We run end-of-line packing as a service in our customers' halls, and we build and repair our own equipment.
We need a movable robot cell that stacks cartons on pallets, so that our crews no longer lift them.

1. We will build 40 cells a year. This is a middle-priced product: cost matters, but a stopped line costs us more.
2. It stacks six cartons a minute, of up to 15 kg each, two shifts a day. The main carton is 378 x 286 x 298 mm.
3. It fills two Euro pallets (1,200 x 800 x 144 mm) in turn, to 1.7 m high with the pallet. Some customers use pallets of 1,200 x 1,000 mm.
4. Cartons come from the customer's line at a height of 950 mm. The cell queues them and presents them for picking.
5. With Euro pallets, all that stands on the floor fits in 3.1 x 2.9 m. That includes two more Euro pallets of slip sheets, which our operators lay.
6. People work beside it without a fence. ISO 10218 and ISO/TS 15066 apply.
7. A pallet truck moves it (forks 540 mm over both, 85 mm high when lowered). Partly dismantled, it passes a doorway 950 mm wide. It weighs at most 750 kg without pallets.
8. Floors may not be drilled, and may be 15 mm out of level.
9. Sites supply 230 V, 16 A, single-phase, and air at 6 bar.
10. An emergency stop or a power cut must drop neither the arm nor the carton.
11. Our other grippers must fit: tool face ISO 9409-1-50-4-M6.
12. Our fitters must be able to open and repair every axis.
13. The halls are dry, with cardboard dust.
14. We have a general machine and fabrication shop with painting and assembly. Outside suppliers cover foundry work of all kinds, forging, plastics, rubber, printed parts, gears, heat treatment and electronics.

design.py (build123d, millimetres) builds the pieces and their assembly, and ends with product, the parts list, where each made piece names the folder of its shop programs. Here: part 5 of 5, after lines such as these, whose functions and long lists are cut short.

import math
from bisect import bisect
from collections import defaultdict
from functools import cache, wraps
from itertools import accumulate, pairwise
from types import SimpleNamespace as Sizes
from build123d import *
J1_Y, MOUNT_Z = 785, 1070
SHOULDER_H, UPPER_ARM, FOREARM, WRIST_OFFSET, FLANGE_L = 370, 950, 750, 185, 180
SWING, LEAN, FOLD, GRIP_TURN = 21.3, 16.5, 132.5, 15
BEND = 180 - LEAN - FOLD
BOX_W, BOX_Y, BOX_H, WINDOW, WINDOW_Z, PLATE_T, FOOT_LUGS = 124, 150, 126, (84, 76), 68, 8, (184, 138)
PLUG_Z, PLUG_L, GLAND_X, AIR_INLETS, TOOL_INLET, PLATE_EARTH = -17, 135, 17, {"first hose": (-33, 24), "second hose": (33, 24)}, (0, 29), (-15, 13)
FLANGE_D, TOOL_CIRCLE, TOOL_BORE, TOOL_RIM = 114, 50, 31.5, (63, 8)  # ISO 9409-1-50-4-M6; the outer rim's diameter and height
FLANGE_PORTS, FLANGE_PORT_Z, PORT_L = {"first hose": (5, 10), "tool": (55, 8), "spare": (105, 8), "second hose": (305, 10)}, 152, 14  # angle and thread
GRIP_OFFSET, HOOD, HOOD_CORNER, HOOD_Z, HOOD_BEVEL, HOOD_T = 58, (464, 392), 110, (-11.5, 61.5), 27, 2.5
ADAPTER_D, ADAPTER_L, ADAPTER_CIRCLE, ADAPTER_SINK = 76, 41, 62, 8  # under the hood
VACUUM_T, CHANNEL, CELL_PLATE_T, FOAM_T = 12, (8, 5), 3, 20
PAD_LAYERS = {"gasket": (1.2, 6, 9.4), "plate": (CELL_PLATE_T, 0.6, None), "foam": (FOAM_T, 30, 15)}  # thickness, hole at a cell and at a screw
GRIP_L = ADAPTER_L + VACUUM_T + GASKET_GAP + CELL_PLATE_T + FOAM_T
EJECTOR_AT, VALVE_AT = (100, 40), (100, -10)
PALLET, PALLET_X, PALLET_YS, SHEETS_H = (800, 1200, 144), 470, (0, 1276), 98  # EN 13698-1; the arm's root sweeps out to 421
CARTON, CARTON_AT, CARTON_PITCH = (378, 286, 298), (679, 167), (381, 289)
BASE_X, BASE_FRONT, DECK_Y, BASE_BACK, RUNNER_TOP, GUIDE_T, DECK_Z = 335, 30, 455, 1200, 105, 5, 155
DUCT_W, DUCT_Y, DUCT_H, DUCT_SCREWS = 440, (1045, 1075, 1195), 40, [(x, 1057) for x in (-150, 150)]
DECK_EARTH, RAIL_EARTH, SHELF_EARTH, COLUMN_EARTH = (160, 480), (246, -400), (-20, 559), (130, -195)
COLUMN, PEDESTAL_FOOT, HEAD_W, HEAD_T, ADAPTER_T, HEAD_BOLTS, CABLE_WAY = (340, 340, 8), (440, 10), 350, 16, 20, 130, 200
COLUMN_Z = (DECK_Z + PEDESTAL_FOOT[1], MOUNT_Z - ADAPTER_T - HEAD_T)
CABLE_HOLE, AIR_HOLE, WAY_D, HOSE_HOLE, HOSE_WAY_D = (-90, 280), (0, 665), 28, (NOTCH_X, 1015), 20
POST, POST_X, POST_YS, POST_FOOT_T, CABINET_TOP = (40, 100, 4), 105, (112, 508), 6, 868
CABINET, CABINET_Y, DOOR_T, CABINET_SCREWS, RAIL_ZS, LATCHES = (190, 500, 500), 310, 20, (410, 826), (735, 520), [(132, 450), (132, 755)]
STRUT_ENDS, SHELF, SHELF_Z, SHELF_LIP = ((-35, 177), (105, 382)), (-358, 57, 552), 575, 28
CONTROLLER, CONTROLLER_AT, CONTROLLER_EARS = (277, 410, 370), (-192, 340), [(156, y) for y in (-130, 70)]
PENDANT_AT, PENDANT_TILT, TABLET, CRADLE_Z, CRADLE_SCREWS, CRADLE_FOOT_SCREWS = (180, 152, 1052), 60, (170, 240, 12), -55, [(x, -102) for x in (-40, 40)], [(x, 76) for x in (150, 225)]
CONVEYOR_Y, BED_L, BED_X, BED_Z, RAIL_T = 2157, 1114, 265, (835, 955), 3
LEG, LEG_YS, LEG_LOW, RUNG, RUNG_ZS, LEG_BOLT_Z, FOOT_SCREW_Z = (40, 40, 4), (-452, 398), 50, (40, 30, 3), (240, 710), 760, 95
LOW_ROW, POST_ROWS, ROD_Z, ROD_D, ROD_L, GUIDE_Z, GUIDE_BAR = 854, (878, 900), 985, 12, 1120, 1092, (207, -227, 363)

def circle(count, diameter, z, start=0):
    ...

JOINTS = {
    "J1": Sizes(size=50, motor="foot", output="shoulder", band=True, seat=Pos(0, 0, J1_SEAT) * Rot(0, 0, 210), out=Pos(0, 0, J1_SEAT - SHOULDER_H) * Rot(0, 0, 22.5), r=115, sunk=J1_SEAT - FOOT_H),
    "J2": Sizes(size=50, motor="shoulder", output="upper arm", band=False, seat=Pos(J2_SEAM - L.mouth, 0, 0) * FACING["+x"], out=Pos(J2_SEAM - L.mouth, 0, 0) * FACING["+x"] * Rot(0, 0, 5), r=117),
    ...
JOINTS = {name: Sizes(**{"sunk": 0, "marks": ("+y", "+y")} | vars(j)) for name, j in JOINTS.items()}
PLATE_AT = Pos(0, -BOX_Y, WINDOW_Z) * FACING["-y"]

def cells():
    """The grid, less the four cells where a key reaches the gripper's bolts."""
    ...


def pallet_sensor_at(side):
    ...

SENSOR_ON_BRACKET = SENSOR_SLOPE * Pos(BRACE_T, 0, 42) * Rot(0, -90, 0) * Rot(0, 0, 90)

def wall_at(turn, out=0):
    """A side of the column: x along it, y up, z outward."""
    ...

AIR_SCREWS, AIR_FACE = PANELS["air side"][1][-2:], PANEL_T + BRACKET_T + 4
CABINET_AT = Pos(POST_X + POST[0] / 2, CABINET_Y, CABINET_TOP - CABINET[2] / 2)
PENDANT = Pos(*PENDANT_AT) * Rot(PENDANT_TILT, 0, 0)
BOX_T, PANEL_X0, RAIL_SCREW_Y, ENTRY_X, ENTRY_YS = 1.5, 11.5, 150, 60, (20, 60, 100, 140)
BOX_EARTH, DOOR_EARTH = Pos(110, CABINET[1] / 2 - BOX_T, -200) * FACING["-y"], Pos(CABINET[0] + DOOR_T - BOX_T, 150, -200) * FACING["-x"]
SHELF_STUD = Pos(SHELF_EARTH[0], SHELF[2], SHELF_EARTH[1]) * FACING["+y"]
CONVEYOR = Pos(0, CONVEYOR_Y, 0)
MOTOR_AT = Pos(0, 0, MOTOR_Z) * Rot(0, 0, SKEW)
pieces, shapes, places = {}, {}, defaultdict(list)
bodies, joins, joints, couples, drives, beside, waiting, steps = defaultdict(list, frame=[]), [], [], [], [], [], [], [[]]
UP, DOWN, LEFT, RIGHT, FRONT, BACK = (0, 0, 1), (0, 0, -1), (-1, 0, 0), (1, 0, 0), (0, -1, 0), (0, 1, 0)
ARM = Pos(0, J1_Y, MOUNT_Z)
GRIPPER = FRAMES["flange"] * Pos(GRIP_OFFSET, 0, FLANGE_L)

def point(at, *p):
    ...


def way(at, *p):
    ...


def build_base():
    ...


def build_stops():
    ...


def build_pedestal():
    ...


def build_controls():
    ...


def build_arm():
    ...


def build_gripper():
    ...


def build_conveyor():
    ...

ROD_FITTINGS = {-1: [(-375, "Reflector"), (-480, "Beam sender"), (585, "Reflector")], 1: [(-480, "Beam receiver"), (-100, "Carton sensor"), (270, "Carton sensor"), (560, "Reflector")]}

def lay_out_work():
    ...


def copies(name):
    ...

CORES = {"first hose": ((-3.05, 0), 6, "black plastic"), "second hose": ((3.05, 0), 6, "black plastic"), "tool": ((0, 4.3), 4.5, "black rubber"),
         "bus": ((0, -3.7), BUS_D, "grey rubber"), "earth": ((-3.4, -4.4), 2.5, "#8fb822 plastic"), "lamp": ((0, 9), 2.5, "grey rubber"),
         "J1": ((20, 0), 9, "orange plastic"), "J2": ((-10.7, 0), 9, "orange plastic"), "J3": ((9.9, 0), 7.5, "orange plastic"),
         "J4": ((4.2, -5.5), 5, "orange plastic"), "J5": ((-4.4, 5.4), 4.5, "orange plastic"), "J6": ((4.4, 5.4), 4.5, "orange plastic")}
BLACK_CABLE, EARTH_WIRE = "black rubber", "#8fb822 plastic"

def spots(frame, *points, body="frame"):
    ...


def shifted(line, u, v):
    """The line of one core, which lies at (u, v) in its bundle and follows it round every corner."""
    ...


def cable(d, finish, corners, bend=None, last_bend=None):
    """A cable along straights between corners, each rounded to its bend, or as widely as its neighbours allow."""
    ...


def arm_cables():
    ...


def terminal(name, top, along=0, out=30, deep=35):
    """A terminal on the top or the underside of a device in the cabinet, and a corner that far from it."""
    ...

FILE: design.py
def cell_cables():
    world, laid = Pos(), []
    box_x, box_back, entry_x, floor = CONTROLLER_AT[0] + CONTROLLER[0] / 2, CONTROLLER_AT[1] + CONTROLLER[1] / 2, CABINET_AT.position.X + ENTRY_X, CABINET_TOP - CABINET[2]

    def entry(k, low):
        return spots(world, *[(entry_x, CABINET_Y + ENTRY_YS[k], z) for z in (floor + 30, low)])

    # Power and signal cable hang from the robot plug and the tool's lead from its socket; they pass behind the shelf to the controller's side
    for d, (across, up), start, z in ((18, (-GLAND_X, PLUG_Z), PLUG_L, 330), (10, (GLAND_X, PLUG_Z), PLUG_L, 370), (CORES["tool"][1], TOOL_INLET, PORT_L, 400)):
        x, y = 42 + across, SHELF[2] + 31
        plug = spots(ARM * PLATE_AT, *[(across, up, PLATE_T + out) for out in (start, PLUG_L + 95)])
        laid.append(cable(d, BLACK_CABLE, plug + spots(world, (x, y, 760), (x, y, z), (x, box_back - 95, z), (box_x, box_back - 95, z))))
    air_side, front = Pos(0, J1_Y) * wall_at(90, AIR_FACE), Pos(0, J1_Y) * wall_at(0)
    laid.append(cable(3, BLACK_CABLE, spots(world, (CABLE_HOLE[0], box_back, CABLE_HOLE[1]), (CABLE_HOLE[0], J1_Y - 90, CABLE_HOLE[1])) + spots(air_side, (AIR_HOLE[0] - 7, AIR_HOLE[1], -60), (AIR_HOLE[0] - 7, AIR_HOLE[1], 0))))
    # The hoses rise in the column, leave it at a panel's notch, and plug into the connector plate
    for (name, (x, y)), u, out in zip(AIR_INLETS.items(), (-3.05, 3.05), (55, 42)):
        hx, top, deep = HOSE_HOLE[0] + u, MOUNT_Z + WINDOW_Z + y, COLUMN[0] / 2 + AIR_FACE
        inside = spots(air_side, (AIR_HOLE[0] + 4, AIR_HOLE[1] + u, 0), (AIR_HOLE[0] + 4, AIR_HOLE[1] + u, hx - deep))
        laid.append(cable(*CORES[name][1:], inside + spots(front, (hx, HOSE_HOLE[1], -90), (hx, HOSE_HOLE[1], out), (hx, top, out), (x, top, out)) + spots(ARM * PLATE_AT, (x, y, PLATE_T + PORT_L))))
    # The pendant's cable is drawn without its metres of slack
    laid.append(cable(6, BLACK_CABLE, spots(PENDANT, (-45, TABLET[1] / 2 - 5, -40), (-45, TABLET[1] / 2 + 22, -40), (-45, TABLET[1] / 2 + 22, -110))
                      + spots(world, (POST_X, CABINET_Y, CABINET_TOP), (POST_X, CABINET_Y, 300), (box_x, CABINET_Y, 300))))
    laid.append(cable(8, BLACK_CABLE, spots(world, (entry_x, CABINET_Y + ENTRY_YS[0], floor + 9), (entry_x, CABINET_Y + ENTRY_YS[0], floor + 40), (entry_x + 80, CABINET_Y - 40, floor + 90),
                                            (entry_x + 80, CABINET_Y - 60, RAIL_ZS[0] - 120)) + terminal("Breaker", False, out=50)[::-1]))
    for a, b, top, height in (("Breaker", "Power supply", True, 50), ("Power supply", "Logic controller", True, 25), ("Logic controller", "Safety relay", True, 30)):
        (start, rise), (end, _) = terminal(a, top, 10, height), terminal(b, top, -6)
        laid.append(cable(4, BLACK_CABLE, [start, rise, ("frame", Vector(end[1].X, end[1].Y, rise[1].Z)), end]))
    for a, b, along in (("Breaker", "Inverter", -12), ("Breaker", "Terminals", 12), ("Power supply", "Terminals", 0), ("Logic controller", "Terminals", 25), ("Safety relay", "Terminals", 6), ("Safety relay", "Inverter", -6), ("Logic controller", "Inverter", 5)):
        laid.append(cable(4, BLACK_CABLE, terminal(a, False, along, 20, 25) + terminal(b, True, 2 * along, 20, 25)[::-1]))
    for d, u in ((8, -4), (6, 4)):
        laid.append(cable(d, BLACK_CABLE, shifted(terminal("Terminals", False, -10) + entry(1, 230) + spots(world, (box_x, CABINET_Y + ENTRY_YS[1], 230)), u, 0)))
    x, leg = PEDESTAL_FOOT[0] / 2 + 16, CONVEYOR_Y + LEG_YS[0] + 45

    def to_conveyor(k, x):
        return entry(k, DECK_Z + 10) + spots(world, (x, DECK_Y + 90, DECK_Z + 10), (x, BASE_BACK, DECK_Z + 10), (x - 32, BASE_BACK + 100, DECK_Z + 5), (x - 32, leg, DECK_Z + 5), (x - 10, leg, BED_Z[0] - 14))

    laid.append(cable(7, BLACK_CABLE, terminal("Inverter", False, out=28) + to_conveyor(2, x) + spots(CONVEYOR, (x - 10, -130, BED_Z[0] - 14)) + spots(CONVEYOR * MOTOR_AT, (100, -125, -72), (100, -70, -72))))
    box_stud, deck_stud = spots(CABINET_AT * BOX_EARTH, (0, 0, 45), (0, 0, 14)), spots(Pos(*DECK_EARTH, DECK_Z), (0, 0, 50), (0, 0, 14))
    for earth in (terminal("Terminals", False, 70, 25) + box_stud,
                  spots(CABINET_AT * BOX_EARTH, (4, 0, 9), (45, 0, 9), (45, 60, 40)) + spots(CABINET_AT * DOOR_EARTH, (0, 0, 50), (0, 0, 14), body="door"),
                  terminal("Terminals", False, 35) + shifted(entry(2, 260), 5.5, 0) + deck_stud,
                  spots(Pos(*DECK_EARTH, DECK_Z), (-4, 0, 9), (-30, 30, 9)) + spots(Pos(0, J1_Y, COLUMN_Z[0]), (COLUMN_EARTH[0], COLUMN_EARTH[1] - 40, 9), (COLUMN_EARTH[0], COLUMN_EARTH[1] - 4, 9)),
                  spots(SHELF_STUD, (0, 0, 14), (0, 0, 40)) + spots(world, (SHELF_EARTH[0], SHELF[2] + 40, 215), (DECK_EARTH[0], SHELF[2] + 40, 215)) + spots(Pos(*DECK_EARTH, DECK_Z), (0, 50, 9), (0, 4, 9)),
                  spots(world, (DECK_EARTH[0] + 4, DECK_EARTH[1], DECK_Z + 9), (x + 10, DECK_EARTH[1], DECK_Z + 9), (x + 10, BASE_BACK, DECK_Z + 9), (x - 23, BASE_BACK + 100, DECK_Z + 5), (x - 23, leg - 18, DECK_Z + 5))
                  + spots(CONVEYOR * Pos(*RAIL_EARTH, BED_Z[0]), (0, 0, -600), (0, 0, -14))):
        laid.append(cable(3.5, EARTH_WIRE, earth))
    sensors = [(side, y) for side, row in ROD_FITTINGS.items() for y, name in row if name != "Reflector"] + [(-1, None), (1, None)]
    for (side, y), at in zip(sensors, circle(len(sensors), 7, 0)):
        run = shifted(terminal("Terminals", False, 60) + to_conveyor(3, x - 10), at.position.X, at.position.Y)
        if y is None:
            run = run[:5] + spots(world, (x - 5, DUCT_Y[1] + 15, DECK_Z + 16), (-x, DUCT_Y[1] + 15, DECK_Z + 16))[:1 + (side < 0)] + spots(pallet_sensor_at(side), (20, -62 * side, 20)) + spots(pallet_sensor_at(side) * SENSOR_ON_BRACKET, (-62 * side, 0, -8), (-28 * side, 0, -8))
        else:
            run += spots(CONVEYOR, *[(side * px, y + dy, z) for px, dy, z in ((190, -45, BED_Z[0] - 14), (BED_X + 18, -45, BED_Z[0] - 14), (BED_X + 18, -45, BED_Z[1]), (BED_X + 34, 0, ROD_Z - 8), (BED_X + 34, 0, ROD_Z + 18), (BED_X + 19, 0, ROD_Z + 18))])
        laid.append(cable(3, BLACK_CABLE, run))
    return laid


# ================================================================ a palletizing move
def reach(x, y, z, yaw):
    """The joints' turns from the pose as drawn that bring the middle of the suction face there, its long side at yaw."""
    dx, dy = x - GRIP_OFFSET * math.cos(math.radians(yaw)), y - J1_Y - GRIP_OFFSET * math.sin(math.radians(yaw))
    out, up = math.sqrt(dx ** 2 + dy ** 2 - WRIST_OFFSET ** 2), z + GRIP_L + FLANGE_L - MOUNT_Z - SHOULDER_H
    fold = math.acos((out ** 2 + up ** 2 - UPPER_ARM ** 2 - FOREARM ** 2) / (2 * UPPER_ARM * FOREARM))
    lean = math.degrees(math.atan2(out, up) - math.atan2(FOREARM * math.sin(fold), UPPER_ARM + FOREARM * math.cos(fold)))
    swing, fold = math.degrees(math.atan2(dx, dy) - math.atan2(WRIST_OFFSET, out)), math.degrees(fold)
    return dict(zip(JOINTS, (round(turn, 2) for turn in (SWING - swing, lean - LEAN, fold - FOLD, 0, 180 - lean - fold - BEND, -swing - yaw - GRIP_TURN))))


def palletize():
    """Sets the carton into the gap in the first layer, and goes back to the conveyor for the next one."""
    x, y, top = CARTON_AT[0] + CARTON_PITCH[0], CARTON_AT[1], PALLET[2] + 2 + CARTON[2]
    above, near, down = (reach(x + aside_, y - aside_, top + up, 0) for aside_, up in ((70, 380), (30, 90), (2, 1)))
    moves = [(above, 1.4), (near, 0.5), (down, 0.4), (near, 0.3), (above, 0.4), ({**reach(900, 1300, 1400, -45), "J4": 20, "conveyor": 600}, 1),
             ({**reach(60, 1800, 1570, -90), "conveyor": 1400}, 1.1), ({**dict.fromkeys(JOINTS, 0), "conveyor": 2000}, 0.9)]
    return [{"move": move, "seconds": seconds} for move, seconds in moves]


if __name__ == "__main__":
    for stage in (build_base, build_pedestal, build_controls, build_arm, build_gripper, build_stops, build_conveyor, lay_out_work):
        stage()
    assembly = Compound(children=[
        *copies("Stop beam"),  # Stop beam
        *copies("Runner left"),  # Runner left
        *copies("Runner end"),  # Runner end
        *copies("Cap screw M10x16"),  # Cap screw M10x16
        *copies("Weld nut M12"),  # Weld nut M12
        *copies("Runner right"),  # Runner right
        *copies("Rivet nut M8 for 4"),  # Rivet nut M8 for 4
        *copies("Rivet nut M8 for 5"),  # Rivet nut M8 for 5
        *copies("Rivet nut M10 for 5"),  # Rivet nut M10 for 5
        *copies("Lock nut M12"),  # Lock nut M12
        *copies("Levelling foot"),  # Levelling foot
        *copies("Foot sole"),  # Foot sole
        *copies("Guide flange"),  # Guide flange
        *copies("Guide web"),  # Guide web
        *copies("Tray"),  # Tray
        *copies("Rivet nut M6 for 5"),  # Rivet nut M6 for 5
        *copies("Bolt M8x20"),  # Bolt M8x20
        *copies("Deck"),  # Deck
        *copies("Dowel 10x24"),  # Dowel 10x24
        *copies("Diamond pin 10x24"),  # Diamond pin 10x24
        *copies("Sunk screw M10x70 black"),  # Sunk screw M10x70 black
        *copies("Earth stud"),  # Earth stud
        *copies("Cable duct"),  # Cable duct
        *copies("Button screw M6x12 black"),  # Button screw M6x12 black
        *copies("Column"),  # Column
        *copies("Column foot"),  # Column foot
        *copies("Column head"),  # Column head
        *copies("Dowel 10x30"),  # Dowel 10x30
        *copies("Diamond pin 10x30"),  # Diamond pin 10x30
        *copies("Washer M12"),  # Washer M12
        *copies("Bolt M12x35"),  # Bolt M12x35
        *copies("Small grommet"),  # Small grommet
        *copies("Upper panel"),  # Upper panel
        *copies("Cable panel"),  # Cable panel
        *copies("Grommet"),  # Grommet
        *copies("Button screw M8x12"),  # Button screw M8x12
        *copies("Air side panel"),  # Air side panel
        *copies("Air bracket"),  # Air bracket
        *copies("Hose grommet"),  # Hose grommet
        *copies("Air service unit"),  # Air service unit
        *copies("Air coupling"),  # Air coupling
        *copies("Button screw M8x16"),  # Button screw M8x16
        *copies("Button screw M8x20"),  # Button screw M8x20
        *copies("Lower panel"),  # Lower panel
        *copies("Adapter plate"),  # Adapter plate
        *copies("Washer M16"),  # Washer M16
        *copies("Bolt M16x40"),  # Bolt M16x40
        *copies("Dowel 8x20"),  # Dowel 8x20
        *copies("Diamond pin 8x20"),  # Diamond pin 8x20
        *copies("Upright"),  # Upright
        *copies("Upright foot"),  # Upright foot
        *copies("Rivet nut M6 for 4"),  # Rivet nut M6 for 4
        *copies("Tube cap"),  # Tube cap
        *copies("Cap screw M8x25 black"),  # Cap screw M8x25 black
        *copies("Cap screw M8x16 black"),  # Cap screw M8x16 black
        *copies("Strut angle"),  # Strut angle
        *copies("Button screw M6x20"),  # Button screw M6x20
        *copies("Strut"),  # Strut
        *copies("Controller"),  # Controller
        *copies("Cap screw M6x16 black"),  # Cap screw M6x16 black
        *copies("Shelf"),  # Shelf
        *copies("Weld nut M6"),  # Weld nut M6
        *copies("Button screw M5x12"),  # Button screw M5x12
        *copies("Button screw M6x16 black"),  # Button screw M6x16 black
        *copies("Enclosure"),  # Enclosure
        *copies("Mains inlet"),  # Mains inlet
        *copies("Gland nut"),  # Gland nut
        *copies("Cable gland"),  # Cable gland
        *copies("Cradle backing"),  # Cradle backing
        *copies("Cradle foot"),  # Cradle foot
        *copies("Button screw M6x16"),  # Button screw M6x16
        *copies("Mounting plate"),  # Mounting plate
        *copies("Rivet nut M4 for 2"),  # Rivet nut M4 for 2
        *copies("Hat rail"),  # Hat rail
        *copies("Button screw M4x10"),  # Button screw M4x10
        *copies("Breaker"),  # Breaker
        *copies("Power supply"),  # Power supply
        *copies("Logic controller"),  # Logic controller
        *copies("Safety relay"),  # Safety relay
        *copies("Inverter"),  # Inverter
        *copies("Terminals"),  # Terminals
        *copies("Cap screw M6x10"),  # Cap screw M6x10
        *copies("Door"),  # Door
        *copies("Latch"),  # Latch
        *copies("Latch cam"),  # Latch cam
        *copies("Cradle"),  # Cradle
        *copies("Button screw M5x8"),  # Button screw M5x8
        *copies("Pendant"),  # Pendant
        *copies("Pendant screen"),  # Pendant screen
        *copies("Stop housing"),  # Stop housing
        *copies("Stop button"),  # Stop button
        *copies("Foot"),  # Foot
        *copies("Foot cover"),  # Foot cover
        *copies("Foot clamp insert"),  # Foot clamp insert
        *copies("Button screw M4x40"),  # Button screw M4x40
        *copies("Nut M4"),  # Nut M4
        *copies("Button screw M4x8"),  # Button screw M4x8
        *copies("Cap screw M12x40 black"),  # Cap screw M12x40 black
        *copies("Connector plate"),  # Connector plate
        *copies("Button screw M5x16 black"),  # Button screw M5x16 black
        *copies("Robot socket"),  # Robot socket
        *copies("Robot plug"),  # Robot plug
        *copies("Cap screw M4x10"),  # Cap screw M4x10
        *copies("Air fitting"),  # Air fitting
        *copies("Port plug"),  # Port plug
        *copies("Motor housing 50"),  # Motor housing 50
        *copies("Dowel 6x16"),  # Dowel 6x16
        *copies("Stator 50"),  # Stator 50
        *copies("Rotor shaft 50"),  # Rotor shaft 50
        *copies("Rotor 50"),  # Rotor 50
        *copies("Bearing 6811 inner"),  # Bearing 6811 inner
        *copies("Bearing 6811 outer"),  # Bearing 6811 outer
        *copies("Bearing shim 50"),  # Bearing shim 50
        *copies("End shield 50"),  # End shield 50
        *copies("Brake 50"),  # Brake 50
        *copies("Brake disc 50"),  # Brake disc 50
        *copies("Cap screw M4x30 black"),  # Cap screw M4x30 black
        *copies("Motor encoder ring 50"),  # Motor encoder ring 50
        *copies("Set screw M3x5 black"),  # Set screw M3x5 black
        *copies("Encoder board large"),  # Encoder board large
        *copies("Cap screw M3x8 black"),  # Cap screw M3x8 black
        *copies("Shaft seal 50"),  # Shaft seal 50
        *copies("Wave generator 50"),  # Wave generator 50
        *copies("Circular spline 50"),  # Circular spline 50
        *copies("Cable tube 50"),  # Cable tube 50
        *copies("Tube seal 50"),  # Tube seal 50
        *copies("Flexspline 50"),  # Flexspline 50
        *copies("Output bearing 50"),  # Output bearing 50
        *copies("Output hub 50"),  # Output hub 50
        *copies("Cap screw M6x55 black"),  # Cap screw M6x55 black
        *copies("Output encoder ring 50"),  # Output encoder ring 50
        *copies("Encoder cap 50"),  # Encoder cap 50
        *copies("Bearing 6708 inner"),  # Bearing 6708 inner
        *copies("Bearing 6708 outer"),  # Bearing 6708 outer
        *copies("Cable bush 50"),  # Cable bush 50
        *copies("Strain relief"),  # Strain relief
        *copies("Motor socket 50"),  # Motor socket 50
        *copies("Cap screw M4x35 black"),  # Cap screw M4x35 black
        *copies("Cap screw M8x70 black"),  # Cap screw M8x70 black
        *copies("J1 ring"),  # J1 ring
        *copies("Torque sensor 50"),  # Torque sensor 50
        *copies("Cable sleeve 50"),  # Cable sleeve 50
        *copies("Strain gauges 50"),  # Strain gauges 50
        *copies("Amplifier carrier 50"),  # Amplifier carrier 50
        *copies("Gauge amplifier"),  # Gauge amplifier
        *copies("Cap screw M8x20 black"),  # Cap screw M8x20 black
        *copies("Cap screw M10x30 black"),  # Cap screw M10x30 black
        *copies("Shoulder"),  # Shoulder
        *copies("Washer M10"),  # Washer M10
        *copies("Joint seal 50"),  # Joint seal 50
        *copies("Upper arm"),  # Upper arm
        *copies("Motor housing 40"),  # Motor housing 40
        *copies("Stator 40"),  # Stator 40
        *copies("Rotor shaft 40"),  # Rotor shaft 40
        *copies("Rotor 40"),  # Rotor 40
        *copies("Bearing 6809 inner"),  # Bearing 6809 inner
        *copies("Bearing 6809 outer"),  # Bearing 6809 outer
        *copies("Bearing shim 40"),  # Bearing shim 40
        *copies("End shield 40"),  # End shield 40
        *copies("Brake 40"),  # Brake 40
        *copies("Brake disc 40"),  # Brake disc 40
        *copies("Cap screw M3x25 black"),  # Cap screw M3x25 black
        *copies("Motor encoder ring 40"),  # Motor encoder ring 40
        *copies("Shaft seal 40"),  # Shaft seal 40
        *copies("Wave generator 40"),  # Wave generator 40
        *copies("Circular spline 40"),  # Circular spline 40
        *copies("Cable tube 40"),  # Cable tube 40
        *copies("Tube seal 40"),  # Tube seal 40
        *copies("Flexspline 40"),  # Flexspline 40
        *copies("Output bearing 40"),  # Output bearing 40
        *copies("Output hub 40"),  # Output hub 40
        *copies("Cap screw M5x45 black"),  # Cap screw M5x45 black
        *copies("Output encoder ring 40"),  # Output encoder ring 40
        *copies("Encoder cap 40"),  # Encoder cap 40
        *copies("Bearing 6706 inner"),  # Bearing 6706 inner
        *copies("Bearing 6706 outer"),  # Bearing 6706 outer
        *copies("Cable bush 40"),  # Cable bush 40
        *copies("Motor socket 40"),  # Motor socket 40
        *copies("Cap screw M3x30 black"),  # Cap screw M3x30 black
        *copies("Cap screw M6x60 black"),  # Cap screw M6x60 black
        *copies("Upper arm stay"),  # Upper arm stay
        *copies("Harness clamp 28"),  # Harness clamp 28
        *copies("Clamp insert 28"),  # Clamp insert 28
        *copies("Cap screw M4x40 black"),  # Cap screw M4x40 black
        *copies("Cap screw M3x35 black"),  # Cap screw M3x35 black
        *copies("Torque sensor 40"),  # Torque sensor 40
        *copies("Cable sleeve 40"),  # Cable sleeve 40
        *copies("Strain gauges 40"),  # Strain gauges 40
        *copies("Amplifier carrier 40"),  # Amplifier carrier 40
        *copies("Elbow"),  # Elbow
        *copies("Joint seal 40"),  # Joint seal 40
        *copies("Joint seal 32"),  # Joint seal 32
        *copies("Forearm"),  # Forearm
        *copies("Motor housing 32"),  # Motor housing 32
        *copies("Dowel 4x12"),  # Dowel 4x12
        *copies("Stator 32"),  # Stator 32
        *copies("Rotor shaft 32"),  # Rotor shaft 32
        *copies("Rotor 32"),  # Rotor 32
        *copies("Bearing shim 32"),  # Bearing shim 32
        *copies("End shield 32"),  # End shield 32
        *copies("Brake 32"),  # Brake 32
        *copies("Brake disc 32"),  # Brake disc 32
        *copies("Motor encoder ring 32"),  # Motor encoder ring 32
        *copies("Shaft seal 32"),  # Shaft seal 32
        *copies("Wave generator 32"),  # Wave generator 32
        *copies("Circular spline 32"),  # Circular spline 32
        *copies("Cable tube 32"),  # Cable tube 32
        *copies("Tube seal 32"),  # Tube seal 32
        *copies("Flexspline 32"),  # Flexspline 32
        *copies("Output bearing 32"),  # Output bearing 32
        *copies("Output hub 32"),  # Output hub 32
        *copies("Output encoder ring 32"),  # Output encoder ring 32
        *copies("Encoder cap 32"),  # Encoder cap 32
        *copies("Cable bush 32"),  # Cable bush 32
        *copies("Motor socket 32"),  # Motor socket 32
        *copies("Forearm stay"),  # Forearm stay
        *copies("Harness clamp 22"),  # Harness clamp 22
        *copies("Clamp insert 22"),  # Clamp insert 22
        *copies("Cap screw M5x50 black"),  # Cap screw M5x50 black
        *copies("J4 ring"),  # J4 ring
        *copies("Torque sensor 32"),  # Torque sensor 32
        *copies("Cable sleeve 32"),  # Cable sleeve 32
        *copies("Strain gauges 32"),  # Strain gauges 32
        *copies("Amplifier carrier 32"),  # Amplifier carrier 32
        *copies("Cap screw M5x12 black"),  # Cap screw M5x12 black
        *copies("Cap screw M6x20 black"),  # Cap screw M6x20 black
        *copies("Motor housing 25"),  # Motor housing 25
        *copies("Stator 25"),  # Stator 25
        *copies("Rotor shaft 25"),  # Rotor shaft 25
        *copies("Rotor 25"),  # Rotor 25
        *copies("Bearing 6807 inner"),  # Bearing 6807 inner
        *copies("Bearing 6807 outer"),  # Bearing 6807 outer
        *copies("Bearing shim 25"),  # Bearing shim 25
        *copies("End shield 25"),  # End shield 25
        *copies("Brake 25"),  # Brake 25
        *copies("Brake disc 25"),  # Brake disc 25
        *copies("Motor encoder ring 25"),  # Motor encoder ring 25
        *copies("Encoder board small"),  # Encoder board small
        *copies("Shaft seal 25"),  # Shaft seal 25
        *copies("Wave generator 25"),  # Wave generator 25
        *copies("Circular spline 25"),  # Circular spline 25
        *copies("Cable tube 25"),  # Cable tube 25
        *copies("Tube seal 25"),  # Tube seal 25
        *copies("Flexspline 25"),  # Flexspline 25
        *copies("Output bearing 25"),  # Output bearing 25
        *copies("Output hub 25"),  # Output hub 25
        *copies("Output encoder ring 25"),  # Output encoder ring 25
        *copies("Encoder cap 25"),  # Encoder cap 25
        *copies("Bearing 6705 inner"),  # Bearing 6705 inner
        *copies("Bearing 6705 outer"),  # Bearing 6705 outer
        *copies("Cable bush 25"),  # Cable bush 25
        *copies("Motor socket 25"),  # Motor socket 25
        *copies("Torque sensor 25"),  # Torque sensor 25
        *copies("Cable sleeve 25"),  # Cable sleeve 25
        *copies("Strain gauges 25"),  # Strain gauges 25
        *copies("Amplifier carrier 25"),  # Amplifier carrier 25
        *copies("Cap screw M4x12 black"),  # Cap screw M4x12 black
        *copies("Cap screw M5x16 black"),  # Cap screw M5x16 black
        *copies("Wrist"),  # Wrist
        *copies("Joint seal 25"),  # Joint seal 25
        *copies("Motor housing 20"),  # Motor housing 20
        *copies("Stator 20"),  # Stator 20
        *copies("Rotor shaft 20"),  # Rotor shaft 20
        *copies("Rotor 20"),  # Rotor 20
        *copies("Bearing 6806 inner"),  # Bearing 6806 inner
        *copies("Bearing 6806 outer"),  # Bearing 6806 outer
        *copies("Bearing shim 20"),  # Bearing shim 20
        *copies("End shield 20"),  # End shield 20
        *copies("Brake 20"),  # Brake 20
        *copies("Brake disc 20"),  # Brake disc 20
        *copies("Cap screw M3x20 black"),  # Cap screw M3x20 black
        *copies("Motor encoder ring 20"),  # Motor encoder ring 20
        *copies("Shaft seal 20"),  # Shaft seal 20
        *copies("Wave generator 20"),  # Wave generator 20
        *copies("Circular spline 20"),  # Circular spline 20
        *copies("Cable tube 20"),  # Cable tube 20
        *copies("Tube seal 20"),  # Tube seal 20
        *copies("Flexspline 20"),  # Flexspline 20
        *copies("Output bearing 20"),  # Output bearing 20
        *copies("Output hub 20"),  # Output hub 20
        *copies("Output encoder ring 20"),  # Output encoder ring 20
        *copies("Encoder cap 20"),  # Encoder cap 20
        *copies("Bearing 6704 inner"),  # Bearing 6704 inner
        *copies("Bearing 6704 outer"),  # Bearing 6704 outer
        *copies("Cable bush 20"),  # Cable bush 20
        *copies("Motor socket 20"),  # Motor socket 20
        *copies("J6 ring"),  # J6 ring
        *copies("Torque sensor 20"),  # Torque sensor 20
        *copies("Cable sleeve 20"),  # Cable sleeve 20
        *copies("Strain gauges 20"),  # Strain gauges 20
        *copies("Amplifier carrier 20"),  # Amplifier carrier 20
        *copies("Cap screw M4x10 black"),  # Cap screw M4x10 black
        *copies("Cap screw M4x16 black"),  # Cap screw M4x16 black
        *copies("Tool flange"),  # Tool flange
        *copies("Joint seal 20"),  # Joint seal 20
        *copies("Cap screw M4x20 black"),  # Cap screw M4x20 black
        *copies("Tool socket"),  # Tool socket
        *copies("Shoulder gasket"),  # Shoulder gasket
        *copies("Shoulder cover"),  # Shoulder cover
        *copies("Light strip"),  # Light strip
        *copies("Status lamp"),  # Status lamp
        *copies("Root gasket"),  # Root gasket
        *copies("Root cover"),  # Root cover
        *copies("Crown gasket"),  # Crown gasket
        *copies("Crown cover"),  # Crown cover
        *copies("Elbow gasket"),  # Elbow gasket
        *copies("Elbow cover"),  # Elbow cover
        *copies("Forearm gasket"),  # Forearm gasket
        *copies("Forearm cover"),  # Forearm cover
        *copies("Wrist gasket"),  # Wrist gasket
        *copies("Wrist cover"),  # Wrist cover
        *copies("Dowel 6x14"),  # Dowel 6x14
        *copies("Vacuum plate"),  # Vacuum plate
        *copies("Diamond pin 6x14"),  # Diamond pin 6x14
        *copies("Gripper adapter"),  # Gripper adapter
        *copies("Cap screw M5x40"),  # Cap screw M5x40
        *copies("Port seal"),  # Port seal
        *copies("Ejector"),  # Ejector
        *copies("Gripper valve"),  # Gripper valve
        *copies("Cap screw M4x35"),  # Cap screw M4x35
        *copies("Hood post"),  # Hood post
        *copies("Hood"),  # Hood
        *copies("Button screw M5x12 black"),  # Button screw M5x12 black
        *copies("Cap screw M6x55"),  # Cap screw M6x55
        *copies("Pad gasket"),  # Pad gasket
        *copies("Spacer washer"),  # Spacer washer
        *copies("Cell plate"),  # Cell plate
        *copies("Sunk screw M4x12"),  # Sunk screw M4x12
        *copies("Foam pad"),  # Foam pad
        *copies("Stop web"),  # Stop web
        *copies("Stop flange"),  # Stop flange
        *copies("Stop slide"),  # Stop slide
        *copies("Inner guide web"),  # Inner guide web
        *copies("Inner guide flange"),  # Inner guide flange
        *copies("Sensor bracket"),  # Sensor bracket
        *copies("Button screw M6x12"),  # Button screw M6x12
        *copies("Pallet sensor"),  # Pallet sensor
        *copies("Cap screw M4x20"),  # Cap screw M4x20
        *copies("Leg"),  # Leg
        *copies("Rung"),  # Rung
        *copies("Floor plate"),  # Floor plate
        *copies("Leg spigot"),  # Leg spigot
        *copies("Washer M8"),  # Washer M8
        *copies("Tie left"),  # Tie left
        *copies("Tie right"),  # Tie right
        *copies("Cross brace"),  # Cross brace
        *copies("Brace spacer"),  # Brace spacer
        *copies("Bolt M6x16"),  # Bolt M6x16
        *copies("Nut M6"),  # Nut M6
        *copies("Rail left"),  # Rail left
        *copies("Rivet nut M6 for 3"),  # Rivet nut M6 for 3
        *copies("Roller"),  # Roller
        *copies("Roller axle"),  # Roller axle
        *copies("Rail right"),  # Rail right
        *copies("Taper washer"),  # Taper washer
        *copies("Motor plate"),  # Motor plate
        *copies("Conveyor motor"),  # Conveyor motor
        *copies("Motor pulley"),  # Motor pulley
        *copies("Finger guard"),  # Finger guard
        *copies("Drive belt"),  # Drive belt
        *copies("Roller belt"),  # Roller belt
        *copies("Pulley guard"),  # Pulley guard

        *copies("Leg bracket"),  # Leg bracket
        *copies("Rod post"),  # Rod post
        *copies("Cap screw M6x35"),  # Cap screw M6x35
        *copies("Guide post"),  # Guide post
        *copies("Beam receiver"),  # Beam receiver
        *copies("Carton sensor"),  # Carton sensor
        *copies("Reflector"),  # Reflector
        *copies("Sensor rod"),  # Sensor rod
        *copies("Set screw M6x12"),  # Set screw M6x12
        *copies("Beam sender"),  # Beam sender
        *copies("Belt guard"),  # Belt guard
        *copies("End plate"),  # End plate
        *copies("Side guide"),  # Side guide
        *copies("Threaded rod M10x110"),  # Threaded rod M10x110
        *copies("Nut M10"),  # Nut M10
        *copies("Stop bar"),  # Stop bar
        *copies("Threaded rod M10x200"),  # Threaded rod M10x200
        *copies("Pallet"),  # Pallet
        *copies("Sheet stack"),  # Sheet stack
        *copies("Slip sheet"),  # Slip sheet
        *copies("Carton"),  # Carton
    ])
    product = {
        "name": "Compact cobot palletizing cell", "yearly": 40,
        "pieces": pieces, "bodies": bodies, "joins": joins, "joints": joints, "couples": couples, "drives": drives, "order": steps[0],
        "beside": beside,  # the pallets and their loads, which stand on the floor
        "tools": [{"on": "Foam pad-1", "at": point(GRIPPER, 0, 0, GRIP_L), "payload_kg": 15}],
        # 230 V 16 A comes in at the mains inlet and passes the breaker. It feeds the controller (9 A), the inverter (2 A) and the 24 V supply (1 A).
        # Controller, 325 V bus: one amplifier for each motor (peak J1, J2 20 A; J3 12 A; J4 8 A; J5 5 A; J6 3 A), and a 24 V output for each brake (23, 23, 17, 9, 9, 6 W).
        #   They run in the 18 mm cable to the robot plug, whose 42 poles of 10 A take J1 to J3 (two a phase, 18), J4 to J6 (9), the brakes and their common return (7), the bus (6) and the lamp (2),
        #   then in one six-core cable a joint to its motor socket (J1, J2 1.5 mm2 and J3 1 mm2, 23 A; J4 0.5 mm2, 9 A; J5, J6 0.34 mm2, 8.5 A).
        # Controller, 24 V 1 A (0.3 A drawn; each board's channel and each amplifier makes its own 5 V) and two RS-485 lines: the 10 mm cable, then the six-core bus through each encoder board and each torque sensor's amplifiers; J6's end the lines.
        #   Line 1 carries the motors' angles and one bridge of each sensor, line 2 the outputs' angles and the other bridge; the safety board compares them.
        #   There is no battery: with the mains off the bus is dead and the brakes hold. Each output's ring gives its angle absolutely within a turn, and the controller's non-volatile memory
        #   keeps which turn. Only after a board or ring is changed, or a joint is moved by half a turn without power, is that joint set to its witness marks.
        # Controller, 24 V 1.5 A: the eight-core tool lead to the foot's own socket, the tool cable on to the flange's socket, and from there to the gripper valve and the vacuum switch; the air unit's shut-off valve; the status lamp; the pendant.
        # 24 V 5 A supply: logic controller, safety relay, the beam at the stop, two carton sensors and two pallet sensors, each by the terminals.
        # Inverter, 3 x 230 V 1.6 A: the conveyor motor. The logic controller gives it run and speed and reads its fault contact; it stops the rollers when a carton breaks the beam.
        # Earth: from the inlet to the terminals and their rail; by wires to studs on enclosure, door, deck, shelf, pedestal and conveyor; in the cables to the controller, the connector plate and each motor socket.
        #   A lug under a cap screw of each drive earths its link, and a wire through J4 the elbow.
        # The pendant's stop button opens two channels. The controller ramps the arm down at 5 m/s2 at the gripper, then takes the torque off and closes the brakes (stop category 1);
        #   the safety relay stops the inverter. The vacuum stays on. In a power cut the brakes alone stop the arm, with less than the gears' peak torque.
        "cables": arm_cables() + cell_cables(),
        "show": palletize(),
        "spec": {"grams": 620000,  # an estimate: the arm's 135 kg, with base, controls and conveyor
                 "size": [2750, 2680, None], "mates": [["Tool flange-1", f"PCD {TOOL_CIRCLE}"]], "volts": 230, "watts": 2000,
                 "loads": [{"on": "Stop button-1", "newtons": 150, "way": way(PENDANT, *DOWN)}],
                 "flows": [{"of": "air", "bar": 0.4, "in": point(GRIPPER, *cells()[0], GRIP_L - FOAM_T / 2), "out": point(GRIPPER, *EJECTOR_AT, ADAPTER_L - 7), "bore": PAD_LAYERS["plate"][1]}]},
    }
